People who can't use their hands can still read paper books if something turns the pages. We adapt reading aids for single users, each at their own desk, and need a page-turning reading robot that we can fit there and adjust to the reader's books.

The reader asks for a turn by blinking. Software on the reader's computer recognises the blinks and also reads the new page, so the robot must give it live pictures of the reader's eyes and of the whole open spread. A carer changes the book and adjusts the robot without tools. One push must stop all motion, and freeing the stop must not restart anything. The robot works indoors, about two hours a day at one turn a minute. It hangs on a desk-clamped monitor mount, supplied with it. This is a middle-priced product: cost matters, but less than a dependable turn. Processes and suppliers are open.

| Need | Target or limit |
|---|---|
| Quantity | 5 a year |
| Book | pages 130 to 148 mm wide, 180 to 210 mm high (A5); 20 mm thick; 0.5 kg |
| Reading slope | up to 45° |
| Turn | one sheet, within 10 s; forwards, and backwards by software |
| Press on the page | 5 N at most |
| Picture of the eyes | at least 150 mm wide at 600 mm |
| Picture of the book | whole A5 spread, 296 × 210 mm |
| Mount | VESA 75: four M4 on a 75 mm square, plate 90 mm square |
| Mass without mount | 3 kg at most |
| Width, widest setting | 550 mm at most |
| Height above desk | 650 mm at most |
| Knock at the top | 50 N without damage |
| Supply | 24 V DC, 145 W at most |

## Design

The hard part is separating one sheet from a stack and getting it past upright without anyone's fingers. The loads are small. A 0.5 kg book at 45° pushes 3.5 N down the slope, and a sheet weighs a few grams. The largest load is the 50 N knock.

**Getting hold of one sheet**

A suction cup could lift a sheet, but it needs a pump and a hose across a moving joint, and it pulls through porous paper to the sheet below. A rubber wheel needs only friction. It lies on the right page, rolls the top sheet inward until the sheet's edge reaches the tread, and lifts the edge. A finger at the margin pins the sheets beneath.

The wheel could run on a cross rail, but a rail above a 296 mm spread blocks the view of the page. I put the wheel on an arm that swings just past the book's top edge, from a pivot under the spine. The tyre is 43.2 mm across, 128 mm from a pivot 35 mm below the bed's face. It touches down with the arm at 26°, and the same angle on the left leaves a swing of 127°. On an 8 mm stack it lands 110.5 mm from the spine, so an A5 sheet must travel 37.5 mm, or 100° of wheel.

The arm can't carry the sheet all the way over, because the sheet only leans on the tread. So the arm stands it up, and a separate sweeper pivoting below the book pushes it across. The second finger then presses it down. The axes that handle the page are symmetrical about the spine, so turning back is a matter of software.

**Drives**

Arm, servo and wheel weigh about 0.14 kg. If all of it sat at the wheel, it would need 0.14 × 9.81 × 0.128 = 0.18 N·m. Pressing on the page needs no more, because this weight already bears on it with about 1 N. A metal-geared hobby servo, rated at 0.3 N·m, would hold the arm, but its gears hide the contact force. A direct-drive gimbal motor gives 1.2 N·m rated and 2.2 N·m peak, and its current shows the force. In use I limit it to 0.5 N·m and 120°/s. The wheel servo passes through the arm and faces back, so the tyre runs over the motor's own length and hardly tilts its bearings.

The other axes take standard servos, 0.3 N·m rated and 1.0 N·m stalled. A finger pressing 3 N at a 50 mm lever needs 0.15 N·m. The sweeper and wheel need far less, but one servo size means one mounting pattern. The wheel's version turns endlessly and reports its angle, which meters the feed.

**Fitting different books**

The bed is 220 mm wide. Two side guides carry the fingers and slide 71 mm; a bottom guide carries the ledge and sweeper and slides 43 mm. Clamp screws would be one more thing for the carer to forget, so spring plungers press dovetail tongues up into their channels. Two plungers of 9 N on 25° flanks, with friction of about 0.25, hold 18 × 0.25 × (1 + 1/sin 25°) ≈ 15 N. Book and guide, 0.68 kg together, pull 4.7 N at 45°. Each plunger's body also stands in a closed groove under its tongue and stops the guide from falling out. At the stops 20 mm of a side tongue and 17 mm of the bottom one remain engaged.

Fully out, the ledge is 215.5 mm below the bed's top edge. The arm passes just beyond that edge, so a 210 mm book clears it. The sweeper's underside is 40.5 mm above the bed, which clears a 20 mm stack and the 30 mm ledge.

**Seeing the page and the eyes**

A mast behind the book carries both cameras. The page camera's lens is 196 mm above the bed, aimed 24° down the spine. At the top of a 20 mm stack the page's outer edge lies 43° off its axis; a 100° lens with a 16:9 picture covers about 46°. The eye camera sits behind the mast and looks through a 22 mm slot. The slot's front edge is 65 mm from the lens along the line of sight, so the picture is 600 × 22/65 ≈ 200 mm wide at 600 mm.

A knock of 50 N bends the mast with 9.9 N·m where the slot is full width and a row of holes crosses it. Counting only the 3 mm skins of the 14 mm section, that is about 13 MPa, perhaps doubled at a hole's edge. Solid PLA takes about 50 MPa. At the foot the upper two M5 bolts see 50 × 342/(2 × 32) ≈ 270 N each, so they pull on steel nuts set deep in the keel.

The mast could stand on the bed, but then every knock would work through the thinned plate around the motor. A cradle between bed and VESA plate carries motor and mast instead. Four M4 screws clamp bed, cradle and plate together. Beside their holes the knock's 50 × 0.261 = 13 N·m bends the cradle's two rails, each 10 × 16 mm net, to about 15 MPa. Even doubled at the hole's edge, that is below PETG's 45 MPa or so.

**Making five a year**

No mould pays at this volume, and milling dovetails, servo seats and nut slots takes many set-ups. I print all the structural pieces in filament: PETG generally, because it stands the motor's warmth better, and PLA for the mast, because it is stiffer. Tongues, arm and mast print with their layers lengthwise. The servos' screw holes are only 3.7 mm from the window's end, too close for melted-in inserts, so they get captive lock nuts. The threads in the bed and the camera brackets are inserts. Motor, servos, cameras, tyre, mount and stop switch are bought. The motor's screw circles still have to be measured, so arm and cradle have radial slots.

**Wiring, assembly and service**

One board under the bed's right side takes 24 V through a 7 A fuse and makes 6 V for the servos. The stop switch cuts all five drives, and a transistor keeps them off until the computer gives a new start. The wheel servo's lead runs through the motor's bore, where the swing only twists it. The finger leads hang with slack for the slides.

Servos go into their guides and the arm first. The guides slide into the bed, and the plungers then trap them. Motor, bed, arm and mast join the cradle, and the whole unit bolts to the mount. Every lead has a plug, so a servo can be replaced. Removing a guide means unscrewing its plungers.

**Check against the brief**

- Quantity: met; nothing needs tooling.
- Book: met for size and thickness by geometry, and for weight by the bottom slide's hold. With the fingers in its margins, an A5 cover overhangs the bed by 38 mm each side, and a limp paperback may sag. The fingers press there, so the overhang needs a support, which isn't in the model yet. Pocket books with 110 mm pages don't suit the tyre.
- Slope: met at the bottom slide, which holds three times the load at 45°; the mount must be bought to tilt that far.
- Turn: planned at just over 5 s. Single-sheet feeding, both ways, is to be tested; there is no page sensor to notice a missed sheet, so the software must check the page number in each new picture.
- Press: set to about 3 N at a finger and 1 N at the tyre; to be tested. The arm's limit of 0.5 N·m would by itself allow up to about 6.6 N, so on the page the controller lets the motor add no more than 0.1 N·m to the weight's 0.18 N·m. With the wheel at rest on a 20 mm stack that is 0.28/0.1025 ≈ 2.7 N. While the wheel feeds, the sheet's drag, 55 mm above the pivot, pulls the tyre down harder, so the motor then adds nothing. Even at a friction of 1 that makes 0.18/(0.1025 − 0.055) ≈ 3.8 N.
- Eye picture: met by the slot, about 200 mm, if the lens, whose angle is still to be specified, covers at least 15° across; except while the arm or a sheet crosses the middle.
- Book picture: missed in a single shot. The lens covers the spread, if its 100° is the diagonal angle, but the tyre hides a patch near the top edge wherever the arm stands. The software must join two pictures, taken with the arm to either side. The fingers also cover strips of the margins, so for each picture the finger on the arm's side lifts while the tyre holds that page. Whether the page then lies flat enough is to be tested, and whether joined pictures will do for a live one must be asked of the buyer. The moves for both pictures take 5 s, after the turn.
- Mount: met, with four M4 on a 75 mm square and room for the 90 mm plate.
- Mass: met by estimate. My allowance is 1.95 kg, though a tally by piece comes nearer 2.2 kg; to be weighed.
- Width: met, 459 mm with guides fully out and the horns level.
- Height: met, about 565 mm at the drawn 40° and 580 mm at the worst slope, near 22°.
- Knock: met by calculation for mast and cradle; to be tested on a print, with the mount.
- Supply: to be tested, because the margin is thin. Four stalled servos take 60 W, or about 67 W if the converters are 90 % efficient; the motor's peak of 3 A is 72 W and the logic about 3 W, 142 W in all.
- Stop: missed for the arm, which still sinks onto the book once its power is cut. Its axis needs a spring-applied brake of more than 0.18 N·m that closes when the stop switch cuts the power and opens only at the computer's new start. The brake's coil may take more than the 3 W left in the supply, and the motor's peak must then be capped lower. The lock against restarting is to be tested.
- Adjusting without tools: missed for the slope, which screws hold; met for the page camera's height, because its bracket hangs on four thumb screws where socket heads would need a key; met for the guides, but a push off to one side can cock a tongue and jam it, so the grips lie in line with the tongues. The mount must be bought with a tilt joint that a hand knob tightens. What the joint must hold, both loosened and in a knock, has to be worked out.
- Duty: to be tested; the brushed servos will wear first.
- Cost: not costed; parts, printing and assembly must be priced before release.

Two hazards stay open. The arm has no brake yet, so it sinks onto the book when power goes. The PLA keel passes less than 4 mm under the motor, so its temperature needs measuring in a long session. PLA softens near 60 °C; if the keel comes close to that, the mast must be printed in PETG and its knock sum redone.

The model below doesn't have the brake, the hand-tightened tilt joint or the support for the cover's overhang yet. All three, and the room for the brake, must be settled before it is released.

design.py (build123d, millimetres) builds the pieces and their assembly, and ends with product, the parts list, where each made piece names the folder of its shop programs. Its other words: bodies: what moves as one, the first standing still; joins: how the copies of a body hold; joints: a tree, each at 0 in the pose drawn; holds_by: the pair that keeps a setting, or hand, or load; stops: copies that meet at the end of a range; cables: drawn only; order: each copy with the way it comes from, and how far; show: about six seconds of the product at work; stands: false if it is held, hung or bolted down; mounted: what a wall, door or bench holds; in_place: wound, tied or threaded where it sits; carries: the load of its use; yearly: how many are made in a year; spec: the ratings, loads, sizes and flows of such a product; drives: what moves each axis; tools: tool points with their payload. Part 1 of 2:

FILE: design.py
import math

from build123d import *


# The bed's frame: X across the book, Y up the spine, Z out of the face, zero between the four screws.
TILT = 40
BED_HEIGHT = 280  # above the desk
VESA = 75  # VESA MIS-D 75 x 75, M4
FIT = 0.3  # sliding play between prints
LEAD_IN = 0.5
M2_CLEAR, M3_CLEAR, M4_CLEAR, M5_CLEAR = 2.2, 3.4, 4.5, 5.5
M4_NUT, M5_NUT, M5_NUT_T = 7, 8, 4.7  # across flats; thickness
INSERT_LENGTH = {2: 4, 3: 5, 4: 6, 5: 5}  # heat-set inserts; their knurl melts into the wall of a hole of d + 1

# Bed
BED_W, BED_T, BED_TOP, BED_STEP = 220, 15, 112.5, -43
CHANNEL_Y = 22
BED_L = 2 * (BED_TOP - CHANNEL_Y)  # with the shelf under the bottom guide
CHANNEL_W, CHANNEL_DEPTH, FLANK_DEPTH, FLANK_ANGLE, MOUTH = 16.3, 10, 8.5, 25, 3
SIDE_CHANNEL_END, BOTTOM_CHANNEL_END = 18.7, 18
WINDOW_W, HOLLOW_R, HOLLOW_PLAY = 22.5, 35.7, 1  # the play lies behind the stator
BED_SCREW_SINK, BED_SCREW_BORE = 4.6, 8
SIDE_PLUNGER_X, BOTTOM_PLUNGER_Y, PLUNGER_PAIR = 104, -33, 10  # friction springs of the slides
PLUNGERS = [(s * SIDE_PLUNGER_X, CHANNEL_Y) for s in (-1, 1)] + [(s * PLUNGER_PAIR / 2, BOTTOM_PLUNGER_Y) for s in (-1, 1)]
PLUNGER_D, PLUNGER_L, PLUNGER_UP = 5, 12, 3.1  # the body stands up into a closed groove under the tongue, as the slide's outer stop
GRIP_PITCH, GRIP_DEPTH = 3, 0.8  # thumb grips in line with the tongues, where a push can't cock them
BED_DOWELS, DOWEL_HOLE, DOWEL_SEAT, DOWEL_ROOM = [(s * VESA / 2, -20) for s in (-1, 1)], 4.2, 4.6, 6.5  # seat and room leave the pins end play
CRADLE_SCREWS, CRADLE_SCREW_SINK = [(s * VESA / 2, -2) for s in (-1, 1)], 6

# Standard servo, MG996R size: origin on the shaft, under the flange
SERVO_L, SERVO_W, SERVO_BELOW, SERVO_ABOVE, SERVO_OFFSET = 40.7, 19.8, 26.3, 10, 10
FLANGE_L, FLANGE_W, FLANGE_T = 54, 18.5, 2.5
SERVO_WINDOW, SERVO_PITCH = (41.6, 20.5), (49, 10)
SERVO_NOTCH = (3.5, 7.8)  # in the window's end, so that the servo goes straight in with its grommet
SERVO_LIP, LEDGE_LIP = 4, 22  # between flange and captive nut; the two nuts at the ledge lie below the bed's face
SERVO_HOLES = [(SERVO_OFFSET + a * SERVO_PITCH[0] / 2, b * SERVO_PITCH[1] / 2) for a in (-1, 1) for b in (-1, 1)]
SERVO_BOSS, SPLINE_TOP, SPLINE_D, SPLINE_ROOT, SPLINE_TEETH = 12.5, 17.5, 5.9, 5.4, 25  # 25T servo spline
SERVO_END = SERVO_OFFSET - SERVO_L / 2
GROMMET_Z, GROMMET_OUT, GROMMET_IN = -23, 3.5, 3
HORN_T, HORN_TIP_T, HORN_SLEEVE, HORN_HUB_D, HORN_HOLES = 3, 5, 4.5, 15, (10, 20, 24)
HORN_FACE = SPLINE_TOP + HORN_T
DISC_D, DISC_CIRCLE = 20, 14

# Side guides
SIDE_SET, SIDE_OUT = 41, 30  # pulled out as set; further to the stop, with 20 of tongue in the channel
RAIL_W, SIDE_TONGUE = 10, 91
PLATE_W, PLATE_T, PLATE_H, PLATE_X, PLATE_FOOT = 30, 10, 60, 20.5, 10
FINGER_Z = PLATE_H / 2 - BED_T + SERVO_OFFSET
FINGER_X = BED_W / 2 + SIDE_SET + PLATE_X
FINGER_ANGLE, FINGER_T, FINGER_ROOT_T = 38, 6, 11
FINGER_OUTLINE = [(-14, -7), (4, -7), (17, -6.5), (38.5, -11), (46, -27.5), (51.5, -25.5), (44, -5), (9, 5.5), (-14, 4.5)]
FINGER_RAMP = (4, 17)

# Bottom guide and sweeper
BOTTOM_SET, BOTTOM_OUT = 10, 33  # pulled out as set; further to the stop, for a book 216 high
APRON, BOTTOM_TONGUE, LEDGE_T, LEDGE_H = 17, 60, 7, 30
BRACKET_W, BRACKET_L, BRACKET_H, GUSSET, GUSSET_H = 32, 59.5, 20, 9, 12
LEDGE_Y = BED_STEP - BOTTOM_SET - APRON
SWEEPER_OUT = 38.5  # from the ledge's face to the shaft
SWEEPER_REACH, SWEEPER_W, SWEEPER_ROOT_W, SWEEPER_NECK, SWEEPER_T = 105, 8.5, 14.6, (26, 33), 5
SWEEPER_ANGLE = -1

# Arm motor: GM6020 gimbal motor
MOTOR_D, MOTOR_L, MOTOR_BORE, MOTOR_BASE, MOTOR_SHELL = 66.7, 45, 18, 11.5, 41
MOTOR_Y, MOTOR_Z = 72, -35
MOTOR_PILOT = 44
# Three M4 in the stator and three M3 in the rotor. Their circles are to be measured on the motor: cradle and arm have radial slots for 6 more or less
STATOR_CIRCLE, STATOR_THREAD, STATOR_ANGLES = 52, 9, (90, 210, 330)
ROTOR_CIRCLE, ROTOR_THREAD, ROTOR_ANGLES = 32, 6, (60, 180, 300)
MOTOR_SLOT = 6
PORT_Z, POWER_PORT_ANGLE, CAN_PORT_ANGLE = 6.5, 30, 5

# Arm and wheel
ARM_Y, ARM_T, ARM_W, ARM_L, ARM_HUB_D, ARM_CORNER, ARM_BLEND = 114, 8, 36, 172, 64, 6, 20
ARM_RECESS = MOTOR_Y + MOTOR_L - ARM_Y
ARM_LEAD_HOLE = 14
WHEEL_AT = 128
TYRE_D, TYRE_W, TYRE_GROOVES, TYRE_NOTCHES = 43.2, 22, (-5.7, -1.9, 1.9, 5.7), 30
HUB_D, HUB_W, HUB_BACK, HUB_WEB, HUB_FLANGE, HUB_MOUTH = 30.4, 20, 6.4, 5, 1.5, 26
TYRE_BORE, HUB_RIDGE, HUB_RIDGE_W = 29.4, 1, 9  # the ridge lies between the tyre's two beads
ARM_ANGLE = math.degrees(math.asin((TYRE_D / 2 + 0.1 - MOTOR_Z) / WHEEL_AT))  # the tyre is down on the bed's plane

# Cradle: two rails and a wall, open between the rails for the plungers and a straight driver
CRADLE_W, CRADLE_T, CRADLE_RAIL, CHEEK_R, WALL_T, WALL_SEAT = 90, 16, 14.5, 6, 10, 1.5
KEEL_TOP, KEEL_BOTTOM, KEEL_EDGE, KEEL_X, KEEL_NUT = -72, -112, 8, 20, 14  # the nuts lie KEEL_NUT behind the keel's face
KEEL_SCREWS = [(s * KEEL_X, z) for s in (-1, 1) for z in (KEEL_TOP - KEEL_EDGE, KEEL_BOTTOM + KEEL_EDGE)]
KEEL_DOWELS = [(s * KEEL_X, (KEEL_TOP + KEEL_BOTTOM) / 2) for s in (-1, 1)]

# Mast
MAST_Y, MAST_W, SLOT_WALL, MAST_CREASE, MAST_FOOT = 144, 59, 10, -13.5, 17
MAST_T, SLOT_FLARE = 14, (1, 9.5)  # behind its wall the slot widens, at the sides and at the foot
MAST_TOP, SLOT_TOP = 235, 224
SLOT_W, SLOT_BOTTOM = 22, 10
MAST_HOLE_D, MAST_HOLE_X, MAST_HOLE_Z, MAST_PITCH, MAST_HOLES = 3.3, 16.5, -8, 20, 12
MAST_BACK = MAST_Y + MAST_T

# Eye camera: 38 mm USB board camera, M2 holes on 28 x 28
EYE_Y, EYE_Z, EYE_TILT = 186, -13, 30
EYE_BOARD, EYE_BOARD_T, EYE_PITCH, EYE_HOLDER = 38, 1.6, 28, 11
EYE_SEAT_W, EYE_SEAT_T, EYE_FLANGE_T, EYE_DRIVER_WAY = 44, 5, 5, 3

# Page camera: webcam with a 1/4-20 tripod thread in its foot
PAGE_Z = 200
PAGE_PLATE = (57, 64, 5)  # width, height, thickness
PAGE_PLATE_Z, PAGE_KEY = 194, 3
TRIPOD_DEPTH, TRIPOD_SCREW = 6, 12.7  # ISO 1222 socket, which takes 4.5 to 5 of the screw
THUMB_SCREW = 18  # ends 1 short of the camera's foot
PAGE_SCREWS = [(s * MAST_HOLE_X, MAST_HOLE_Z + k * MAST_PITCH) for s in (-1, 1) for k in (9, 11)]
WEBCAM_W, WEBCAM_R, WEBCAM_END, WEBCAM_Y, WEBCAM_Z = 76, 15, 13, -35.5, 5
WEBCAM_FRONT, WEBCAM_FLAT = 9.4, 13  # from the body's axis
WEBCAM_AIM = 24  # toward the middle of the page
WEBCAM_FOOT, WEBCAM_NECK, WEBCAM_CABLE = (40, 15, 54), 11.5, (-19, WEBCAM_Y - 2.5, WEBCAM_Z + WEBCAM_R)
USB_D, TAPE_T = 3.6, 0.2
MAST_CABLE = (-MAST_W / 2 - USB_D / 2 - 0.1, MAST_Y + 3)
CABLE_TAPE = (72, 29)  # lower edge, width
FERRITE_AT, FERRITE_D, FERRITE_L = (-38.5, MAST_Y + 3, 145), 12, 28

# Controller under the bed; places are in the board's frame, v running up the spine
BOARD_W, BOARD_L, BOARD_T, BOARD_X, BOARD_Y, STANDOFF = 52, 146, 1.6, 72, 37, 10
COVER_HOLES = [(-8, -69), (22, -69), (-8, 51), (16, 51)]
STRIP_HOLES = [(-21.5, -36.5), (-21.5, 16)]
STRIP_U, END_V = -20.5, 65  # the two rows of sockets: along the inner edge, and across the upper end
SERVO_SOCKETS = {"left": -46.5, "right": -26.5, "sweeper": -59, "wheel": -12.5}
POWER_SOCKET_V, CAN_SOCKET_V = 2, 28
USB_U, INLET_U, SWITCH_U = -16, -1, 17.5
INLET_PINS = [(INLET_U + s * 2.5, END_V) for s in (-1, 1)]
SWITCH_PINS = [(SWITCH_U + s * 3.96 / 2, END_V) for s in (-1, 1)]
POWER_PINS = [(STRIP_U, POWER_SOCKET_V + s * 2.5) for s in (1, -1)]
USB_LEGS = [(USB_U + s * 6, END_V) for s in (-1, 1)]
COVER_WALL, COVER_GAP, COVER_LIFT, COVER_H, COVER_EDGE, COVER_END, VENT_V = 2, 1, 3, 17.4, -14.5, 56, -35
BOARD_FACE = -BED_T - STANDOFF - BOARD_T
# Connectors: socket length, width, height; plug length, width, height; depth of the plug in the socket
SERVO_LINK = (10.2, 5.2, 9, 7.8, 2.6, 14, 6.5)  # Molex SL, 2.54 pitch, 3 ways
WHEEL_LINK = (12.7, 5.2, 9, 10.3, 2.6, 14, 6.5)  # Molex SL, 4 ways
LATCH_W, LATCH_OUT = 3.4, 4.05  # Molex SL: the latch, from the row of pins; it faces away from the cover
CAN_LINK = (7.4, 5.8, 7, 5.6, 4, 8, 5)  # JST XH, 2 ways
CAN_PORT_LINK = (5.8, 4.3, 4.3, 3.8, 3.2, 5.7, 3.5)  # JST GH, 1.25 pitch, 2 ways
POWER_LINK = (10.2, 5.2, 10.7, 8.8, 3.8, 13, 6)  # XT30
SWITCH_LINK = (7.9, 8.5, 9.4, 6.3, 6, 11, 6)  # JST VH, 2 ways
USB_LINK = (12, 11, 16, 8.4, 7.6, 29, 9)  # USB B

# Stick-on clips that take the pull of the leads and cords
CLIP_PAD, CLIP_T, FLAT_LEAD, CORD_D = 12, 1.2, (4.2, 1.4), 5
LEFT_CLIP, SWEEPER_CLIP, RIGHT_CLIP, EYE_CLIP_Y = (-58, -56), (56, -50), (76, 38), 108
HOST_CLIP, SUPPLY_CLIP, STOP_CLIP = (102, -105.5), (66.5, -98), (53, -98)  # y, z on the right side of keel and cradle

MOUNT_FOOT, MOUNT_TOE = (80, 80, 8), (102, 102, 24)
POLE_AT, POLE_D, POLE_H = (118, 170), 35, 225
VESA_PLATE, VESA_PLATE_T, TILT_PIN = 90, 2.5, -62
PAN_Y, PAN_TOP, LINK_Z, LINK_H = 68, 222, 155, 30

# On the desk: the strap that holds the cords to the pole, their plugs, and the stop in the reader's sight and reach
STRAP_Z, STRAP_W, STRAP_T = 100, 16, 1
POLE_CORDS = {"page": (70, USB_D), "eye": (86, USB_D), "host": (106, CORD_D), "supply": (128, CORD_D), "stop": (290, CORD_D)}  # angle round the pole, diameter
HOST_PLUGS, SUPPLY_END = [(165, 270), (140, 270), (115, 270)], (85, 270)
STOP_AT, STOP_BOX, STOP_GLAND, MUSHROOM_D = (280, -50), (68, 68, 50), (16, 18), 40  # the gland's height and length

LOW = (Align.CENTER, Align.CENTER, Align.MIN)
HIGH = (Align.CENTER, Align.CENTER, Align.MAX)
VESA_HOLES = [(a * VESA / 2, b * VESA / 2) for a in (-1, 1) for b in (-1, 1)]
STATOR_HOLES = [tuple(Vector(STATOR_CIRCLE / 2, 0).rotate(Axis.Z, a))[:2] for a in STATOR_ANGLES]
ROTOR_HOLES = [tuple(Vector(ROTOR_CIRCLE / 2, 0).rotate(Axis.Z, a))[:2] for a in ROTOR_ANGLES]
DISC_HOLES = [(DISC_CIRCLE / 2, 0), (0, DISC_CIRCLE / 2), (-DISC_CIRCLE / 2, 0), (0, -DISC_CIRCLE / 2)]
EYE_HOLES = [(a * EYE_PITCH / 2, b * EYE_PITCH / 2) for a in (-1, 1) for b in (-1, 1)]


def frame(origin, z=(0, 0, 1), x=(1, 0, 0)):
    return Plane(origin, x_dir=x, z_dir=z).location


# Frames, within the bed's
X, Y, Z = Vector(1, 0, 0), Vector(0, 1, 0), Vector(0, 0, 1)
ARM = frame((0, ARM_Y, MOTOR_Z), -Y) * Rot(0, 0, ARM_ANGLE)
STATOR = frame((0, MOTOR_Y, MOTOR_Z), Y)
ROTOR = STATOR * Rot(0, 0, -ARM_ANGLE)
SERVO = {
    "left": frame((-FINGER_X, CHANNEL_Y - PLATE_T / 2, FINGER_Z), -Y, -Z),
    "right": frame((FINGER_X, CHANNEL_Y - PLATE_T / 2, FINGER_Z), -Y, -Z),
    "sweeper": frame((0, LEDGE_Y - SWEEPER_OUT, BRACKET_H), Z, Y),
    "wheel": ARM * Pos(WHEEL_AT, 0, 0),
}
HORN_ANGLE = {"left": FINGER_ANGLE - 90, "right": 90 - FINGER_ANGLE, "sweeper": SWEEPER_ANGLE - 90, "wheel": 0}
HORN = {name: place * Pos(0, 0, HORN_FACE) * Rot(0, 0, HORN_ANGLE[name]) for name, place in SERVO.items()}
EYE = Pos(0, EYE_Y, EYE_Z) * Rot(EYE_TILT, 0, 0)
WEBCAM = Pos(0, MAST_Y - PAGE_PLATE[2], PAGE_Z)
WEBCAM_FACE = Pos(0, WEBCAM_Y, WEBCAM_Z) * Rot(-WEBCAM_AIM, 0, 0) * Pos(0, 0, -WEBCAM_FRONT)
BOARD = Pos(BOARD_X, BOARD_Y, -BED_T - STANDOFF) * Rot(180, 0, 0)
BED = Pos(0, 0, BED_HEIGHT) * Rot(TILT, 0, 0)


# ---------------------------------------------------------------- shared features


def mouth_hole(d, depth, lead=LEAD_IN, pointed=False):
    """A hole down from z = 0, with a lead-in. A pointed one prints overhead without support."""
    with BuildPart() as tool:
        Cylinder(d / 2, depth, align=HIGH)
        Cone(d / 2, d / 2 + lead, lead, align=HIGH)
        if pointed:
            with Locations((0, 0, -depth)):
                Cone(0.3, d / 2, 0.6 * d, align=HIGH)
    return tool.part


def insert_hole(size, depth=None, pointed=False):
    return mouth_hole(size + 1, depth or INSERT_LENGTH[size] + 1.5, 0.3, pointed)


def dovetail(length, play=0.0, tip=0.0):
    """A channel or tongue from its mouth at x = 0 toward -x, with its top at z = 0."""
    flare = FLANK_DEPTH * math.tan(math.radians(FLANK_ANGLE))
    stations = [(0, MOUTH), (-MOUTH, 0), (tip - length, 0)] + [(-length, -tip)] * bool(tip)
    with BuildPart() as tool:
        for x, wider in stations:
            top, floor = CHANNEL_W / 2 - play + wider, play - CHANNEL_DEPTH
            side = [(top + flare, floor), (top + flare, -FLANK_DEPTH), (top, 0)]
            with BuildSketch(Plane.YZ.offset(x)):
                Polygon(*side, *[(-y, z) for y, z in reversed(side)], align=None)
        loft(ruled=True)
    return tool.part


def tongue(length, reach, lanes=(0,)):
    """It slides in a channel. A plunger runs in each groove under it, and meets the groove's end when it is reach from the tongue's root."""
    start = 2
    with BuildPart() as slide:
        add(dovetail(length, FIT, LEAD_IN))
        with BuildSketch(Plane.XY.offset(FIT - CHANNEL_DEPTH)), Locations(*[(-start, y) for y in lanes]):
            Rectangle(reach + PLUNGER_D / 2 - start, PLUNGER_D + 4 * FIT, align=(Align.MAX, Align.CENTER))
        extrude(amount=PLUNGER_UP, mode=Mode.SUBTRACT)
    return slide.part


def grip(count, length):
    """V grooves side by side along x, each running along y, in the face z = 0."""
    with BuildPart() as tool:
        with BuildSketch(Plane.XZ), GridLocations(GRIP_PITCH, 1, count, 1):
            RegularPolygon(GRIP_DEPTH, 4)
        extrude(amount=length / 2, both=True)
    return tool.part


def nut_pocket(flats, depth, way_out, width):
    """A hexagon with its corners along x, down from z = 0, open by a slot of that width toward the angle way_out."""
    with BuildPart() as tool:
        with BuildSketch():
            RegularPolygon((flats + FIT) / 2, 6, major_radius=False)
            Rectangle(1.5 * flats, width, rotation=way_out, align=(Align.MIN, Align.CENTER))
        extrude(amount=-depth)
    return tool.part


def servo_seat(depth, far_lip=SERVO_LIP):
    """Window, grommet notch, screw holes and nut pockets for a standard servo, down from the face that its flange lies on."""
    length, width = SERVO_WINDOW
    stations = [(0, LEAD_IN), (-LEAD_IN, 0), (-depth, 0)]
    with BuildPart() as tool:
        for z, wider in stations:
            with BuildSketch(Plane.XY.offset(z)), Locations((SERVO_OFFSET, 0)):
                Rectangle(length + 2 * wider, width + 2 * wider)
        loft(ruled=True)
        with Locations((SERVO_OFFSET - length / 2, 0)):
            Box(2 * SERVO_NOTCH[0], SERVO_NOTCH[1], depth, align=HIGH)
        with Locations(*SERVO_HOLES):
            Cylinder(M4_CLEAR / 2, depth, align=HIGH)
        for holes, lip, turn in ((SERVO_HOLES[:2], SERVO_LIP, -90), (SERVO_HOLES[2:], far_lip, 90)):
            with Locations(*[Pos(x, y, -lip) * Rot(0, 0, turn) for x, y in holes]):
                add(nut_pocket(M4_NUT, depth - lip, 90, 0.6 * M4_NUT))
    return tool.part


def motor_slots(circle, angles, width, depth):
    """Radial slots for the motor's screws, down from z = 0."""
    with BuildPart() as tool:
        with BuildSketch(), PolarLocations(circle / 2, len(angles), angles[0]):
            SlotCenterToCenter(MOTOR_SLOT, width)
        extrude(amount=-depth)
    return tool.part


def beside_pole(angle, d):
    """Where a cord lies on the pole, on the desk's plan."""
    return Vector(POLE_AT) + Vector((POLE_D + d) / 2 + 0.1, 0).rotate(Axis.Z, angle)


def spline_outline():
    return [Vector((SPLINE_ROOT if k % 2 else SPLINE_D) / 2, 0).rotate(Axis.Z, 180 * k / SPLINE_TEETH) for k in range(2 * SPLINE_TEETH)]


def on_board(u, v, up=0.0):
    """A place on the parts' side of the controller board, in the board's own frame."""
    return Pos(u, -v, BOARD_T + up)


# ---------------------------------------------------------------- printed pieces


def make_bed():
    with BuildPart() as bed:
        with Locations((0, CHANNEL_Y, 0)):
            Box(BED_W, BED_L, BED_T, align=HIGH)
        with Locations((0, BED_STEP, 0)):
            Box(BED_W, BED_L, CHANNEL_DEPTH, align=(Align.CENTER, Align.MAX, Align.MAX), mode=Mode.SUBTRACT)
        # Dovetail channels
        with Locations(frame((BED_W / 2, CHANNEL_Y, 0)), frame((-BED_W / 2, CHANNEL_Y, 0), Z, -X)):
            add(dovetail(BED_W / 2 - SIDE_CHANNEL_END), mode=Mode.SUBTRACT)
        with Locations(frame((0, BED_STEP, 0), Z, -Y)):
            add(dovetail(BOTTOM_CHANNEL_END - BED_STEP), mode=Mode.SUBTRACT)
        # The motor's hollow and its window
        with BuildSketch(Plane.XZ.offset(HOLLOW_PLAY - MOTOR_Y)):
            with Locations((0, MOTOR_Z)):
                Circle(HOLLOW_R)
            Rectangle(WINDOW_W, BED_T)
        extrude(amount=MOTOR_Y - HOLLOW_PLAY - BED_TOP, mode=Mode.SUBTRACT)
        with Locations(*VESA_HOLES):
            CounterBoreHole(M4_CLEAR / 2, BED_SCREW_BORE / 2, BED_SCREW_SINK, BED_T)
        # Underside: plungers, dowels, cradle and controller
        standoffs = [(BOARD_X + u, BOARD_Y + v) for u, v in COVER_HOLES + STRIP_HOLES]
        for places, hole in ((PLUNGERS, insert_hole(5, BED_T - CHANNEL_DEPTH)), (BED_DOWELS, mouth_hole(DOWEL_HOLE, DOWEL_ROOM, pointed=True)),
                             (CRADLE_SCREWS, insert_hole(4, 8, pointed=True)), (standoffs, insert_hole(3, pointed=True))):
            with Locations(*[frame((x, y, -BED_T), -Z) for x, y in places]):
                add(hole, mode=Mode.SUBTRACT)
    return bed.part


def make_right_guide():
    """Origin on the rail's inner top edge; +x is outward."""
    inner = PLATE_X - PLATE_W / 2
    with BuildPart() as guide:
        Box(RAIL_W, BED_L, BED_T, align=(Align.MIN, Align.CENTER, Align.MAX))
        add(tongue(SIDE_TONGUE, BED_W / 2 + SIDE_SET + SIDE_OUT - SIDE_PLUNGER_X))
        with Locations((PLATE_X, 0, -BED_T)):
            Box(PLATE_W, PLATE_T, PLATE_H, align=LOW)
        # Chamfered foot of the servo plate
        with BuildSketch():
            Rectangle(RAIL_W, PLATE_T + 2 * PLATE_FOOT, align=(Align.MIN, Align.CENTER))
        with BuildSketch(Plane.XY.offset(PLATE_FOOT)), Locations((inner, 0)):
            Rectangle(RAIL_W - inner, PLATE_T, align=(Align.MIN, Align.CENTER))
        loft(ruled=True)
        with Locations(frame((PLATE_X, -PLATE_T / 2, FINGER_Z), -Y, -Z)):
            add(servo_seat(PLATE_T), mode=Mode.SUBTRACT)
        with Locations(frame((PLATE_X + PLATE_W / 2, 0, -CHANNEL_DEPTH / 2), X, Z)):
            add(grip(4, PLATE_T), mode=Mode.SUBTRACT)
    return guide.part


def make_left_guide():
    with BuildPart() as guide:
        add(make_right_guide())
        mirror(about=Plane.XZ, mode=Mode.REPLACE)
    return guide.part


def make_bottom_guide():
    """Origin in the middle of the ledge's face, level with the bed."""
    floor = FIT - CHANNEL_DEPTH
    with BuildPart() as guide:
        with BuildSketch(Plane.YZ):
            Polygon((APRON, floor), (APRON, 0), (0, 0), (0, LEDGE_H), (-LEDGE_T, LEDGE_H), (-LEDGE_T, floor), align=None)
        extrude(amount=BED_W / 2, both=True)
        with Locations(frame((0, APRON, 0), Z, -Y)):
            add(tongue(BOTTOM_TONGUE, BOTTOM_PLUNGER_Y - BED_STEP + BOTTOM_SET + BOTTOM_OUT, (-PLUNGER_PAIR / 2, PLUNGER_PAIR / 2)))
        # Servo bracket, its gussets, and the notch in the ledge
        with Locations((0, 0, floor)):
            Box(BRACKET_W, BRACKET_L, BRACKET_H - floor, align=(Align.CENTER, Align.MAX, Align.MIN))
        with BuildSketch(Plane.XY.offset(floor)):
            half = BRACKET_W / 2
            Polygon((-half - GUSSET, -LEDGE_T), (-half, -LEDGE_T - GUSSET), (half, -LEDGE_T - GUSSET), (half + GUSSET, -LEDGE_T), align=None)
        extrude(amount=GUSSET_H - floor)
        with Locations((0, 0, BRACKET_H)):
            Box(BRACKET_W, 2 * LEDGE_T, LEDGE_H, align=LOW, mode=Mode.SUBTRACT)
        with Locations(frame((0, -SWEEPER_OUT, BRACKET_H), Z, Y)):
            add(servo_seat(BRACKET_H - floor, LEDGE_LIP), mode=Mode.SUBTRACT)
        # Way for the servo's lead and the outer nuts, and the thumb grips
        with Locations((0, -SWEEPER_OUT, floor)):
            Box(SERVO_WINDOW[1], BRACKET_L, BRACKET_H - floor - PLATE_T, align=(Align.CENTER, Align.MAX, Align.MIN), mode=Mode.SUBTRACT)
        with Locations(*[frame((s * BRACKET_W / 2, -SWEEPER_OUT, floor / 2), X * s, Y) for s in (-1, 1)]):
            add(grip(6, -floor), mode=Mode.SUBTRACT)
    return guide.part


def make_arm():
    """Origin on the motor's axis, in the face toward the bed."""
    with BuildPart() as arm:
        with BuildSketch() as outline:
            Circle(ARM_HUB_D / 2)
            Rectangle(ARM_L, ARM_W, align=(Align.MIN, Align.CENTER))
            chamfer(outline.vertices().group_by(Axis.X)[-1], ARM_CORNER)
            fillet(outline.vertices().filter_by(lambda v: abs(abs(v.Y) - ARM_W / 2) < 0.01 and v.X < ARM_HUB_D), ARM_BLEND)
        extrude(amount=-ARM_T)
        with Locations((WHEEL_AT, 0)):
            add(servo_seat(ARM_T), mode=Mode.SUBTRACT)
        # Pilot and screw slots for the rotor, and the way for the servo's lead
        add(mouth_hole(MOTOR_PILOT + FIT, ARM_RECESS), mode=Mode.SUBTRACT)
        with Locations(frame((0, 0, -ARM_T), -Z)):
            add(mouth_hole(ARM_LEAD_HOLE, ARM_T, 2), mode=Mode.SUBTRACT)
        add(motor_slots(ROTOR_CIRCLE, ROTOR_ANGLES, M3_CLEAR, ARM_T), mode=Mode.SUBTRACT)
    return arm.part


def make_wheel_hub():
    """Origin on the face that lies on the disc horn."""
    r, pocket, front = HUB_D / 2, DISC_D / 2 + FIT / 2, HUB_W - HUB_BACK
    low, high = (HUB_W / 2 - HUB_BACK + 0.5 + s * HUB_RIDGE_W / 2 for s in (-1, 1))
    with BuildPart() as hub:
        with BuildSketch(Plane.XZ):
            Polygon((0, 0), (pocket, 0), (pocket, LEAD_IN - HUB_BACK), (pocket + LEAD_IN, -HUB_BACK), (r + HUB_FLANGE, -HUB_BACK), (r + HUB_FLANGE, 1 - HUB_BACK), (r, 1 + HUB_FLANGE - HUB_BACK),
                    (r, low), (r + HUB_RIDGE, low + HUB_RIDGE), (r + HUB_RIDGE, high - HUB_RIDGE), (r, high),
                    (r, front - 1), (r - 1, front), (HUB_MOUTH / 2, front), (HUB_MOUTH / 2 - 2, HUB_WEB), (0, HUB_WEB), align=None)
        revolve(axis=Axis.Z)
        with Locations((0, 0), *DISC_HOLES):
            Hole(M3_CLEAR / 2)
    return hub.part


def make_sweeper():
    root, blade, tip = SWEEPER_ROOT_W / 2, SWEEPER_W / 2, SWEEPER_REACH - SWEEPER_W / 2
    with BuildPart() as sweeper:
        with BuildSketch() as outline:
            side = [(0, -root), (SWEEPER_NECK[0], -root), (SWEEPER_NECK[1], -blade), (tip, -blade)]
            Polygon(*side, *[(x, -y) for x, y in reversed(side)], align=None)
            fillet(outline.vertices().filter_by(lambda v: 0 < v.X < tip - 1), 8)
            Circle(root)
            with Locations((tip, 0)):
                Circle(blade)
        extrude(amount=SWEEPER_T)
        chamfer(sweeper.edges().group_by(Axis.Z)[-1], LEAD_IN)
        with Locations((0, 0), (HORN_HOLES[2], 0)):
            Hole(M3_CLEAR / 2)
        with Locations((HORN_HOLES[1], 0)):
            Hole(1.2)
    return sweeper.part


def make_left_finger():
    """Origin on the shaft, in the face that lies on the horn; the tip is toward +x."""
    with BuildPart() as finger:
        with BuildSketch() as outline:
            Polygon(*FINGER_OUTLINE, align=None)
            fillet(outline.vertices().filter_by(lambda v: v.X > FINGER_RAMP[1] + 1), 1.5)
        extrude(amount=FINGER_ROOT_T)
        with BuildSketch(Plane.XZ):
            Polygon((FINGER_RAMP[0], FINGER_ROOT_T), (FINGER_RAMP[1], FINGER_T), (60, FINGER_T), (60, FINGER_ROOT_T), align=None)
        extrude(amount=30, both=True, mode=Mode.SUBTRACT)
        with Locations((0, 0), (-HORN_HOLES[0], 0)):
            Hole(M3_CLEAR / 2)
    return finger.part


def make_right_finger():
    with BuildPart() as finger:
        add(make_left_finger())
        mirror(about=Plane.XZ, mode=Mode.REPLACE)
    return finger.part


def make_cradle():
    """In the bed's frame. It carries the motor and the mast, and its rails lie between bed and VESA plate."""
    under, wall_front, wall_back = -BED_T - CRADLE_T, MOTOR_Y - WALL_T, MOTOR_Y + WALL_SEAT
    nose, toe, rail_x = -VESA_PLATE / 2, VESA_PLATE / 2, (CRADLE_W - CRADLE_RAIL) / 2
    throat = toe + CHEEK_R + 1
    with BuildPart() as cradle:
        # Rails, each with a cheek that braces the wall
        with BuildSketch(Plane.YZ.offset(-rail_x), Plane.YZ.offset(rail_x)):
            with BuildLine():
                FilletPolyline((nose, under), (throat, under), (toe, KEEL_BOTTOM + KEEL_EDGE), radius=CHEEK_R)
                Polyline((toe, KEEL_BOTTOM + KEEL_EDGE), (toe + KEEL_EDGE, KEEL_BOTTOM), (wall_front, KEEL_BOTTOM), (wall_front, -BED_T), (nose, -BED_T), (nose, under))
            make_face()
        extrude(amount=CRADLE_RAIL / 2, both=True)
        fillet(cradle.edges().filter_by(Axis.Z).group_by(Axis.Y)[0], 3)
        with Locations((0, wall_front, -BED_T)):
            Box(CRADLE_W, wall_back - wall_front, -BED_T - KEEL_BOTTOM, align=(Align.CENTER, Align.MIN, Align.MAX))
        # Seat and slots for the stator
        with Locations(frame((0, wall_back, MOTOR_Z), Y)):
            add(mouth_hole(MOTOR_D + FIT, WALL_SEAT, 1), mode=Mode.SUBTRACT)
            add(motor_slots(STATOR_CIRCLE, STATOR_ANGLES, M4_CLEAR, WALL_T + WALL_SEAT), mode=Mode.SUBTRACT)
        # Teardrop hole for the lead that comes out of the motor's bore
        with BuildSketch(Plane.XZ.offset(-wall_front)), Locations((0, MOTOR_Z)):
            Circle(ARM_LEAD_HOLE / 2)
            Rectangle(ARM_LEAD_HOLE / 2, ARM_LEAD_HOLE / 2, rotation=225, align=Align.MIN)
        extrude(amount=-WALL_T, mode=Mode.SUBTRACT)
        # Seat, bolts and dowels of the mast's keel
        with Locations((0, MOTOR_Y, KEEL_TOP + FIT)):
            Box(MAST_W + 2 * FIT, WALL_SEAT, KEEL_TOP + FIT - KEEL_BOTTOM, align=(Align.CENTER, Align.MIN, Align.MAX), mode=Mode.SUBTRACT)
        with Locations(*[frame((x, MOTOR_Y, z), Y) for x, z in KEEL_SCREWS]):
            Hole(M5_CLEAR / 2, WALL_T)
        with Locations(*[frame((x, MOTOR_Y, z), Y) for x, z in KEEL_DOWELS], *[Pos(x, y, -BED_T) for x, y in BED_DOWELS]):
            add(mouth_hole(DOWEL_HOLE, DOWEL_SEAT), mode=Mode.SUBTRACT)
        # Holes of the rails
        with Locations(*[(x, y, -BED_T) for x, y in VESA_HOLES]):
            Hole(M4_CLEAR / 2, CRADLE_T)
        with Locations(*[frame((x, y, under), -Z) for x, y in CRADLE_SCREWS]):
            CounterBoreHole(M4_CLEAR / 2, BED_SCREW_BORE / 2, CRADLE_SCREW_SINK, CRADLE_T)
    return cradle.part


def make_mast():
    """In the bed's frame. Below the crease its foot passes behind the arm and under the motor."""
    foot, keel_h = MAST_Y - MAST_FOOT, KEEL_TOP - KEEL_BOTTOM
    with BuildPart() as mast:
        with BuildSketch(Plane.YZ):
            Polygon((MAST_BACK, MAST_TOP), (MAST_Y, MAST_TOP), (MAST_Y, MAST_CREASE), (foot, MAST_CREASE - MAST_FOOT), (foot, KEEL_TOP + 3), (foot - 3, KEEL_TOP),
                    (MOTOR_Y, KEEL_TOP), (MOTOR_Y, KEEL_BOTTOM), (MAST_BACK - keel_h, KEEL_BOTTOM), (MAST_BACK, KEEL_TOP), align=None)
        extrude(amount=MAST_W / 2, both=True)
        chamfer(mast.edges().group_by(Axis.Y)[0], LEAD_IN)
        with BuildSketch(Plane.XZ.offset(-MAST_Y)):
            with Locations((0, (SLOT_TOP + SLOT_BOTTOM) / 2)):
                SlotOverall(SLOT_TOP - SLOT_BOTTOM, SLOT_W, rotation=90)
            with Locations((0, MAST_HOLE_Z + MAST_PITCH * (MAST_HOLES - 1) / 2)), GridLocations(2 * MAST_HOLE_X, MAST_PITCH, 2, MAST_HOLES):
                Circle(MAST_HOLE_D / 2)
        extrude(amount=-MAST_T, mode=Mode.SUBTRACT)
        # The slot's flare at the back
        for y, wider, lower in ((MAST_Y + SLOT_WALL, 0, 0), (MAST_BACK, *SLOT_FLARE)):
            with BuildSketch(Plane.XZ.offset(-y)), Locations((0, (SLOT_TOP + wider + SLOT_BOTTOM - lower) / 2)):
                SlotOverall(SLOT_TOP + wider - SLOT_BOTTOM + lower, SLOT_W + 2 * wider, rotation=90)
        loft(ruled=True, mode=Mode.SUBTRACT)
        # Bolts, their nuts in slots from the keel's sides, and dowels
        with Locations(*[frame((x, MOTOR_Y, z), -Y) for x, z in KEEL_SCREWS]):
            add(mouth_hole(M5_CLEAR, KEEL_NUT + 2 * M5_NUT_T), mode=Mode.SUBTRACT)
        with Locations(*[frame((x, MOTOR_Y + KEEL_NUT, z), -Y, (x, 0, 0)) for x, z in KEEL_SCREWS]):
            add(nut_pocket(M5_NUT, M5_NUT_T + FIT, 0, M5_NUT + FIT), mode=Mode.SUBTRACT)
        with Locations(*[frame((x, MOTOR_Y, z), -Y) for x, z in KEEL_DOWELS]):
            add(mouth_hole(DOWEL_HOLE, DOWEL_ROOM), mode=Mode.SUBTRACT)
    return mast.part


def make_eye_bracket():
    """Origin in the middle of the camera's seat. It hangs behind the mast on the two lowest holes."""
    to_seat = EYE.inverse()
    slope = math.tan(math.radians(EYE_TILT))
    top_front, top_back = ((to_seat * Pos(0, y, MAST_HOLE_Z + 5)).position for y in (MAST_BACK, MAST_BACK + EYE_FLANGE_T))
    end = EYE_BOARD / 2 + 1
    with BuildPart() as bracket:
        with BuildSketch(Plane.YZ):
            Polygon((top_front.Y - (top_front.Z + EYE_SEAT_T) * slope, -EYE_SEAT_T), (end, -EYE_SEAT_T), (end, 0), (top_back.Y - top_back.Z * slope, 0),
                    (top_back.Y, top_back.Z), (top_front.Y, top_front.Z), align=None)
        extrude(amount=EYE_SEAT_W / 2, both=True)
        with BuildSketch():
            RectangleRounded(EYE_PITCH - 8, EYE_PITCH - 2, 2)
        extrude(amount=-EYE_SEAT_T, mode=Mode.SUBTRACT)
        # The camera's inserts go in from the seat's back; a straight driver passes the flange's edge in two grooves
        with Locations(*[frame((x, y, -EYE_SEAT_T), -Z) for x, y in EYE_HOLES]):
            add(insert_hole(2, EYE_SEAT_T), mode=Mode.SUBTRACT)
        with Locations(*[(x, y) for x, y in EYE_HOLES if y < 0]):
            Cylinder(EYE_DRIVER_WAY / 2, top_front.Z, align=LOW, mode=Mode.SUBTRACT)
        with Locations(*[to_seat * frame((s * MAST_HOLE_X, MAST_BACK, MAST_HOLE_Z), -Y) for s in (-1, 1)]):
            add(insert_hole(3, EYE_FLANGE_T), mode=Mode.SUBTRACT)
    return bracket.part


def make_page_bracket():
    """Origin on the tripod screw, in the face that lies on the mast; +z points into the mast, -y up it."""
    width, height, thick = PAGE_PLATE
    with BuildPart() as bracket:
        with BuildSketch(), Locations((0, PAGE_Z - PAGE_PLATE_Z)):
            RectangleRounded(width, height, 3)
        extrude(amount=-thick)
        # Key in the mast's slot
        with BuildSketch():
            RectangleRounded(SLOT_W - FIT, 24, 3)
        extrude(amount=PAGE_KEY)
        chamfer(bracket.edges().group_by(Axis.Z)[-1], LEAD_IN)
        Hole(3.3)
        with Locations(*[(x, PAGE_Z - z) for x, z in PAGE_SCREWS]):
            add(insert_hole(3, thick), mode=Mode.SUBTRACT)
    return bracket.part


def make_cover():
    """In the board's frame, with z = 0 on the board's parts side. Both rows of sockets stay outside it."""
    outer_u, outer_v, skirt = BOARD_W / 2 + COVER_GAP + COVER_WALL, BOARD_L / 2 + COVER_GAP + COVER_WALL, BOARD_T + STANDOFF - LEAD_IN
    width, length, middle = outer_u - COVER_EDGE, outer_v + COVER_END, ((outer_u + COVER_EDGE) / 2, (outer_v - COVER_END) / 2)
    with BuildPart() as cover:
        with BuildSketch(Plane.XY.offset(-skirt)), Locations(middle):
            RectangleRounded(width, length, 3)
        extrude(amount=skirt + COVER_H)
        chamfer(cover.edges().group_by(Axis.Z)[-1], 0.8)
        with BuildSketch(Plane.XY.offset(-skirt)), Locations(middle):
            RectangleRounded(width - 2 * COVER_WALL, length - 2 * COVER_WALL, 1)
        extrude(amount=skirt + COVER_H - COVER_WALL, mode=Mode.SUBTRACT)
        # The two walls that cross the board stop short of it, and let the air in
        with Locations((0, 0, COVER_LIFT)):
            Box(2 * (outer_u - COVER_WALL), 2 * (outer_v - COVER_WALL), 2 * skirt, align=HIGH, mode=Mode.SUBTRACT)
        # Posts that clamp the board
        with Locations(*[(u, -v, 0) for u, v in COVER_HOLES]):
            Cylinder(3.6, COVER_H - COVER_WALL, align=LOW)
        with Locations(*[(u, -v, COVER_H) for u, v in COVER_HOLES]):
            Hole(M3_CLEAR / 2, COVER_H)
        # Vents over the converters
        with BuildSketch(Plane.XY.offset(COVER_H)), Locations((middle[0], -VENT_V)), GridLocations(1, 6, 1, 9):
            SlotOverall(28, 2.5)
        extrude(amount=-COVER_WALL, mode=Mode.SUBTRACT)
    return cover.part


def make_board():
    with BuildPart() as board:
        with BuildSketch():
            Rectangle(BOARD_W, BOARD_L)
            for places, d in ((COVER_HOLES + STRIP_HOLES, 3.2), (SWITCH_PINS, 1.7), (INLET_PINS + POWER_PINS, 1.8), (USB_LEGS, 2.3)):
                with Locations(*[(u, -v) for u, v in places]):
                    Circle(d / 2, mode=Mode.SUBTRACT)
        extrude(amount=BOARD_T)
    return board.part


# ---------------------------------------------------------------- bought units


def make_servo_case():
    bottom = -SERVO_BELOW
    with BuildPart() as case:
        with BuildSketch(Plane.XY.offset(bottom)), Locations((SERVO_OFFSET, 0)):
            RectangleRounded(SERVO_L, SERVO_W, 1)
        extrude(amount=SERVO_BELOW + SERVO_ABOVE)
        chamfer(case.edges().group_by(Axis.Z)[0], 0.6)
        # The gear cover slopes off at the far end
        with BuildSketch(Plane.XZ):
            far = SERVO_END + SERVO_L
            Polygon((far - 7, SERVO_ABOVE), (far, SERVO_ABOVE - 2.5), (far, SERVO_ABOVE), align=None)
        extrude(amount=SERVO_W, both=True, mode=Mode.SUBTRACT)
        # Seams of the three-part case
        with BuildSketch(Plane.XY.offset(bottom + 6.5), Plane.XY.offset(-2)), Locations((SERVO_OFFSET, 0)):
            Rectangle(SERVO_L + 2, SERVO_W + 2)
            RectangleRounded(SERVO_L - 0.5, SERVO_W - 0.5, 0.8, mode=Mode.SUBTRACT)
        extrude(amount=0.3, mode=Mode.SUBTRACT)
        with BuildSketch():
            with Locations((SERVO_OFFSET, 0)):
                RectangleRounded(FLANGE_L, FLANGE_W, 2.5)
            with Locations(*SERVO_HOLES):
                Circle(M4_CLEAR / 2, mode=Mode.SUBTRACT)
        extrude(amount=FLANGE_T)
        with BuildSketch(Plane.XZ), Locations((SERVO_OFFSET, FLANGE_T)):
            Trapezoid(FLANGE_L - 1, 2, 20, align=(Align.CENTER, Align.MIN))
        extrude(amount=0.7, both=True)
        # Bearing boss, gear bump and the label's recess
        with Locations((0, 0, SERVO_ABOVE)):
            Cylinder(9, 1.2, align=LOW)
            Cylinder(6.5, SERVO_BOSS - SERVO_ABOVE, align=LOW)
        with Locations((9, 0, SERVO_ABOVE)):
            Cylinder(3, 1.2, align=LOW)
        with Locations((17.5, 0, SERVO_ABOVE)):
            Box(10, 15, 0.3, align=HIGH, mode=Mode.SUBTRACT)
        # Heads of the case's four screws
        with Locations((SERVO_OFFSET, 0, bottom)), GridLocations(SERVO_L - 5, SERVO_W - 5, 2, 2):
            Cone(1.1, 1.7, 1.2, align=HIGH)
        with Locations((0, 0, SERVO_BOSS)):
            Hole(3.05, 9)
        with Locations((SERVO_END, 0, GROMMET_Z)):
            Box(2 * GROMMET_IN, 5.4, 3, mode=Mode.SUBTRACT)
    return case.part


def make_servo_output():
    with BuildPart() as output:
        with Locations((0, 0, SERVO_BOSS)):
            Cylinder(3, 8.9, align=HIGH)
        with BuildSketch(Plane.XY.offset(SERVO_BOSS)):
            Polygon(*spline_outline(), align=None)
        extrude(amount=SPLINE_TOP - SERVO_BOSS)
        with Locations((0, 0, SPLINE_TOP)):
            Hole(1.5, 9)
    return output.part


def make_grommet():
    """Origin on the case's end wall; +x points into the case."""
    with BuildPart() as grommet:
        Box(GROMMET_OUT, 7, 4.4, align=(Align.MAX, Align.CENTER, Align.CENTER))
        chamfer(grommet.edges().group_by(Axis.X)[0], 0.6)
        Box(GROMMET_IN, 6, 3.6, align=(Align.MIN, Align.CENTER, Align.CENTER))
    return grommet.part


def make_horn(disc=False):
    """Aluminium 25T horn; origin on its outer face."""
    with BuildPart() as horn:
        with BuildSketch():
            Circle((DISC_D if disc else HORN_HUB_D) / 2)
            if not disc:
                Polygon((0, -6), (HORN_HOLES[2], -4), (HORN_HOLES[2], 4), (0, 6), align=None)
        extrude(amount=-HORN_T)
        if not disc:
            # Raised tip round the two outer holes
            with BuildSketch(), Locations((sum(HORN_HOLES[1:]) / 2, 0)):
                SlotCenterToCenter(HORN_HOLES[2] - HORN_HOLES[1], 8)
            extrude(amount=-HORN_TIP_T)
        Hole(1.6)
        with Locations(*(DISC_HOLES if disc else [(r, 0) for r in HORN_HOLES])):
            Hole(1.5)
        with BuildSketch(Plane.XY.offset(-HORN_T)):
            Circle(4.3)
            Polygon(*spline_outline(), align=None, mode=Mode.SUBTRACT)
        extrude(amount=-HORN_SLEEVE)
    return horn.part


def make_tyre():
    """Origin in its middle."""
    r, bore, half = TYRE_D / 2, TYRE_BORE / 2, TYRE_W / 2
    with BuildPart() as tyre:
        with BuildSketch(Plane.XZ) as section:
            seat = HUB_D / 2 + HUB_FLANGE + 0.2
            Polygon((seat, -half), (r, -half), (r, half), (bore, half), (bore, 2 + seat - bore - half), (seat, 2 - half), align=None)
            fillet(section.vertices().group_by(Axis.X)[-1], 3.5)
            with Locations((bore, 0.5)):
                RectangleRounded(6, 10, 1.5, mode=Mode.SUBTRACT)
            with Locations(*[(r, z) for z in TYRE_GROOVES]):
                Rectangle(1.8, 0.8, mode=Mode.SUBTRACT)
        revolve(axis=Axis.Z)
        with Locations((0, 0, half - 2), (0, 0, 2 - half)), PolarLocations(r, TYRE_NOTCHES):
            Box(2.6, 1, 4, mode=Mode.SUBTRACT)
    return tyre.part


def port(angle, link):
    """A socket in the stator's side; +z points out of it."""
    return Rot(0, 0, angle) * frame((MOTOR_D / 2 - link[6], 0, PORT_Z), X, Y)


def make_stator():
    """Origin on the mounting face."""
    with BuildPart() as stator:
        Cylinder(MOTOR_D / 2, MOTOR_BASE - 0.2, align=LOW)
        chamfer(stator.edges().filter_by(GeomType.CIRCLE), 0.4)
        Cylinder(28, MOTOR_SHELL - 6.5, align=LOW)
        Hole(MOTOR_BORE / 2)
        with Locations((0, 0, MOTOR_BASE)):
            Cylinder(12.55, MOTOR_L, align=LOW, mode=Mode.SUBTRACT)
        with Locations(*STATOR_HOLES):
            Cylinder(2, STATOR_THREAD, align=LOW, mode=Mode.SUBTRACT)
        for angle, link in ((POWER_PORT_ANGLE, POWER_LINK), (CAN_PORT_ANGLE, CAN_PORT_LINK)):
            with Locations(port(angle, link)):
                add(make_plug(link, bare=True), mode=Mode.SUBTRACT)
    return stator.part


def make_rotor():
    r, gap = MOTOR_D / 2, MOTOR_BASE + 0.2
    with BuildPart() as rotor:
        with BuildSketch(Plane.XZ):
            Polygon((MOTOR_BORE / 2, gap), (12.5, gap), (12.5, MOTOR_SHELL - 6), (28.5, MOTOR_SHELL - 6), (28.5, gap), (r, gap),
                    (r, MOTOR_SHELL - 4.5), (r - 1, MOTOR_SHELL - 3.5), (r - 1, MOTOR_SHELL - 1), (r - 2, MOTOR_SHELL),
                    (MOTOR_PILOT / 2, MOTOR_SHELL), (MOTOR_PILOT / 2, MOTOR_L - LEAD_IN), (MOTOR_PILOT / 2 - LEAD_IN, MOTOR_L), (MOTOR_BORE / 2, MOTOR_L), align=None)
        revolve(axis=Axis.Z)
        with Locations(*[(x, y, MOTOR_L) for x, y in ROTOR_HOLES]):
            Hole(1.5, ROTOR_THREAD)
    return rotor.part

def make_webcam():
    """Origin on the tripod thread in its foot."""
    width, thick, height = WEBCAM_FOOT
    with BuildPart() as webcam:
        with BuildSketch(Plane.XY.offset(WEBCAM_Z)), Locations((0, WEBCAM_Y)):
            straight = WEBCAM_W / 2 - WEBCAM_END
            Rectangle(2 * straight, 2 * WEBCAM_R)
            with Locations((-straight, 0), (straight, 0)):
                Ellipse(WEBCAM_END, WEBCAM_R)
            Rectangle(2 * WEBCAM_W, 2 * WEBCAM_R, align=(Align.CENTER, Align.MAX), mode=Mode.INTERSECT)
        revolve(axis=Axis((0, WEBCAM_Y, WEBCAM_Z), X))
        # Flat front and flat top
        split(bisect_by=Plane(WEBCAM_FACE), keep=Keep.TOP)
        split(bisect_by=Plane((0, WEBCAM_Y - WEBCAM_FLAT, 0), z_dir=Y), keep=Keep.TOP)
        with Locations(WEBCAM_FACE):
            Cone(8.5, 9, 2, align=LOW, mode=Mode.SUBTRACT)
        with BuildSketch(Plane(WEBCAM_CABLE)):
            SlotOverall(11.5, 5.5)
        extrude(amount=-2, mode=Mode.SUBTRACT)
        # Swivel neck and folded clip
        with Locations(frame((0, -thick, WEBCAM_Z), -Y)):
            Cylinder(WEBCAM_NECK / 2, 2.5, align=LOW)
            Cylinder(WEBCAM_NECK / 2 - 0.6, 9, align=LOW)
        with BuildSketch(Plane.YZ), Locations((-thick / 2, WEBCAM_Z)):
            RectangleRounded(thick, height, 6)
        extrude(amount=width / 2, both=True)
        fillet(webcam.edges(Select.LAST).filter_by(lambda e: abs(abs(e.center().X) - width / 2) < 0.01), 2)
        with Locations(frame((0, 0, 0), Y)):
            Hole(6.35 / 2, TRIPOD_DEPTH)
    return webcam.part


def make_webcam_lens():
    with BuildPart() as lens:
        Cone(8.5, 9, 2, align=LOW)
        Cone(6, 3, 1.2, align=LOW, mode=Mode.SUBTRACT)
    return lens.part


def make_webcam_grommet():
    with BuildPart() as grommet:
        with BuildSketch():
            SlotOverall(11.5, 5.5)
        extrude(amount=-2)
        Cylinder(2, 6, align=LOW)
        with Locations((0, 0, 0), (0, 0, 2), (0, 0, 4)):
            Cylinder(2.5, 1.2, align=LOW)
    return grommet.part


def make_eye_camera():
    """Origin on the board's back."""
    with BuildPart() as camera:
        with BuildSketch():
            RectangleRounded(EYE_BOARD, EYE_BOARD, 1)
            with Locations(*EYE_HOLES):
                Circle(M2_CLEAR / 2, mode=Mode.SUBTRACT)
        extrude(amount=EYE_BOARD_T)
        with Locations((0, 0, EYE_BOARD_T)):
            with Locations((-3, -14), (2, -15), (6, -12), (11, 6), (12, 1), (11, -6), (-12, 2)):
                Box(1.6, 2.4, 0.8, align=LOW)
        Cylinder(9, EYE_HOLDER, align=LOW)
        with Locations((0, 0, EYE_HOLDER)):
            Hole(6, 5)
        with Locations((0, -6, 0)):
            Box(10, 4.5, 6, align=HIGH)
    return camera.part


def make_eye_lens():
    """M12 board lens; origin on the holder's rim."""
    with BuildPart() as lens:
        Cylinder(6, 5, align=HIGH)
        Cylinder(7, 7.5, align=LOW)
        chamfer(lens.edges().group_by(Axis.Z)[-1], 1)
        with Locations((0, 0, 7.5)):
            Cone(2.2, 4, 1.2, align=HIGH, mode=Mode.SUBTRACT)
    return lens.part


def make_eye_socket():
    with BuildPart() as socket:
        Box(3.6, 5.5, 3.5, align=LOW)
        with Locations((0, 0, 3.5)):
            Box(2, 3.6, 2.5, align=HIGH, mode=Mode.SUBTRACT)
    return socket.part


def make_cable_tape():
    """It wraps the camera's cable onto the mast's left edge; in the bed's frame, from z = 0."""
    edge, lap = -MAST_W / 2, 8
    with BuildSketch() as held:
        with Locations(MAST_CABLE):
            Circle(USB_D / 2 + 0.1)
        with Locations((edge, MAST_Y)):
            Rectangle(2 * lap, MAST_T, align=Align.MIN)
        make_hull()
    with BuildPart() as tape:
        with BuildSketch():
            offset(held.sketch, TAPE_T, kind=Kind.INTERSECTION)
            add(held.sketch, mode=Mode.SUBTRACT)
            with Locations((edge + lap, MAST_Y)):
                Rectangle(MAST_W, MAST_W, align=(Align.MIN, Align.CENTER), mode=Mode.SUBTRACT)
        extrude(amount=CABLE_TAPE[1])
    return tape.part


def make_ferrite():
    with BuildPart() as ferrite:
        Cylinder(FERRITE_D / 2, FERRITE_L, align=LOW)
        fillet(ferrite.edges().filter_by(GeomType.CIRCLE), 2)
        Hole(USB_D / 2 + 0.1)
    return ferrite.part


def make_plug(link, bare=False, latch=False):
    """A keyed plug; origin on its nose, its leads leave at +z. Bare, it is the socket's room, which grips it."""
    nose_l, nose_w, height, depth = link[3:]
    with BuildPart() as plug:
        with BuildSketch() as nose:
            Rectangle(nose_l - 0.04 * bare, nose_w - 0.04 * bare)
            chamfer(nose.vertices().group_by(Axis.X)[0], 0.8)
        extrude(amount=height)
        if not bare:
            with Locations((0, 0, depth + 1.2)):
                Box(nose_l + 1, nose_w + 1, height - depth - 1.2, align=LOW)
        if latch:
            root = depth + 1.2
            with BuildSketch(Plane.YZ):
                Polygon((0, root), (LATCH_OUT - 1, root), (LATCH_OUT, height), (LATCH_OUT - 1, height), (LATCH_OUT - 1.7, root + 1.5), (0, root + 1.5), align=None)
            extrude(amount=LATCH_W / 2, both=True)
    return plug.part


def make_socket(link, latch=False):
    length, width, height, *_, depth = link
    with BuildPart() as socket:
        Box(length, width, height, align=LOW)
        if latch:
            Box(LATCH_W + 2, LATCH_OUT, height, align=(Align.CENTER, Align.MIN, Align.MIN))
        with Locations((0, 0, height - depth)):
            add(make_plug(link, bare=True), mode=Mode.SUBTRACT)
    return socket.part


def make_supply_connector():
    """XT60; origin at its tail, on the desk; it points along +y."""
    with BuildPart() as plug:
        Box(15.6, 22, 8, align=(Align.CENTER, Align.MIN, Align.MIN))
        chamfer(plug.edges().filter_by(Axis.Y).group_by(Axis.X)[0], 2)
        with BuildSketch(Plane.XZ.offset(-22)), Locations((0, 4)):
            SlotOverall(13.6, 6.2)
            with GridLocations(7.2, 1, 2, 1):
                Circle(1.75, mode=Mode.SUBTRACT)
        extrude(amount=8, mode=Mode.SUBTRACT)
    return plug.part


def make_usb_plug():
    """USB A; origin at its tail, on the desk; it points along +y."""
    with BuildPart() as plug:
        Box(15, 22, 8, align=(Align.CENTER, Align.MIN, Align.MIN))
        fillet(plug.edges().filter_by(Axis.Y), 2)
        with Locations((0, 22, 4)):
            Box(12, 12, 4.5, align=(Align.CENTER, Align.MIN, Align.CENTER))
    return plug.part


def make_stop_box():
    """Origin under its middle; the cord's gland points along +y."""
    width, length, height = STOP_BOX
    with BuildPart() as box:
        with BuildSketch():
            RectangleRounded(width, length, 6)
        extrude(amount=height)
        fillet(box.edges().group_by(Axis.Z)[-1], 3)
        # Seam and screws of the lid
        with BuildSketch(Plane.XY.offset(0.6 * height)):
            Rectangle(width, length)
            RectangleRounded(width - 1, length - 1, 5.5, mode=Mode.SUBTRACT)
        extrude(amount=0.5, mode=Mode.SUBTRACT)
        with Locations((0, 0, height)):
            Hole(11, 20)
            with GridLocations(width - 14, length - 14, 2, 2):
                Hole(3, 2)
        with Locations(frame((0, length / 2, STOP_GLAND[0]), Y)):
            Cone(9, 6, STOP_GLAND[1], align=LOW)
    return box.part


def make_switch():
    """Latching mushroom, freed by a twist; origin on the box's lid. It is drawn released"""
    r = MUSHROOM_D / 2
    with BuildPart() as switch:
        with BuildSketch(Plane.XZ) as section:
            Polygon((0, -20), (11, -20), (11, 0), (14.5, 0), (14.5, 10), (11, 10), (11, 17), (r, 19), (r, 28), (0, 31), align=None)
            fillet(section.vertices().group_by(Axis.X)[-1].sort_by(Axis.Y)[-1], 4)
        revolve(axis=Axis.Z)
    return switch.part


def make_strap():
    """It holds the cords to the pole; on the desk's plan, from z = 0."""
    with BuildSketch() as held:
        with Locations(POLE_AT):
            Circle(POLE_D / 2)
        for angle, d in POLE_CORDS.values():
            with Locations(beside_pole(angle, d)):
                Circle(d / 2 + 0.1)
        make_hull()
    with BuildPart() as strap:
        with BuildSketch():
            offset(held.sketch, STRAP_T, kind=Kind.INTERSECTION)
            add(held.sketch, mode=Mode.SUBTRACT)
        extrude(amount=STRAP_W)
    return strap.part


def make_plunger():
    """M5 spring plunger; origin on its body's nose, which stands in the tongue's groove.

    The pin lifts the tongue 0.6 into the flanks and then presses with 9 N."""
    with BuildPart() as plunger:
        Cylinder(PLUNGER_D / 2, PLUNGER_L, align=HIGH)
        Cylinder(1.2, FIT, align=LOW)
        chamfer(plunger.edges().group_by(Axis.Z)[-1], 0.25)
        with Locations((0, 0, -PLUNGER_L)):
            Box(0.8, PLUNGER_D, 1.2, align=LOW, mode=Mode.SUBTRACT)
    return plunger.part


def make_clip(width, height):
    """Origin on its sticky face; the lead runs along x and is pushed in from the side."""
    with BuildPart() as clip:
        with BuildSketch():
            RectangleRounded(CLIP_PAD, CLIP_PAD, 1.5)
        extrude(amount=CLIP_T)
        with BuildSketch(Plane.YZ), Locations((0, CLIP_T)):
            Rectangle(width + 2 * CLIP_T, height + CLIP_T, align=(Align.CENTER, Align.MIN))
            Rectangle(width, height, align=(Align.CENTER, Align.MIN), mode=Mode.SUBTRACT)
            Rectangle(width, 0.6 * height, align=Align.MIN, mode=Mode.SUBTRACT)
        extrude(amount=3, both=True)
    return clip.part


def make_standoff():
    """Male-female, M3; origin on the shoulder, the stud toward -z."""
    with BuildPart() as standoff:
        with BuildSketch():
            RegularPolygon(2.75, 6, major_radius=False)
        extrude(amount=STANDOFF)
        Cylinder(1.5, 5, align=HIGH)
        with Locations((0, 0, STANDOFF)):
            Hole(1.5, 7)
    return standoff.part
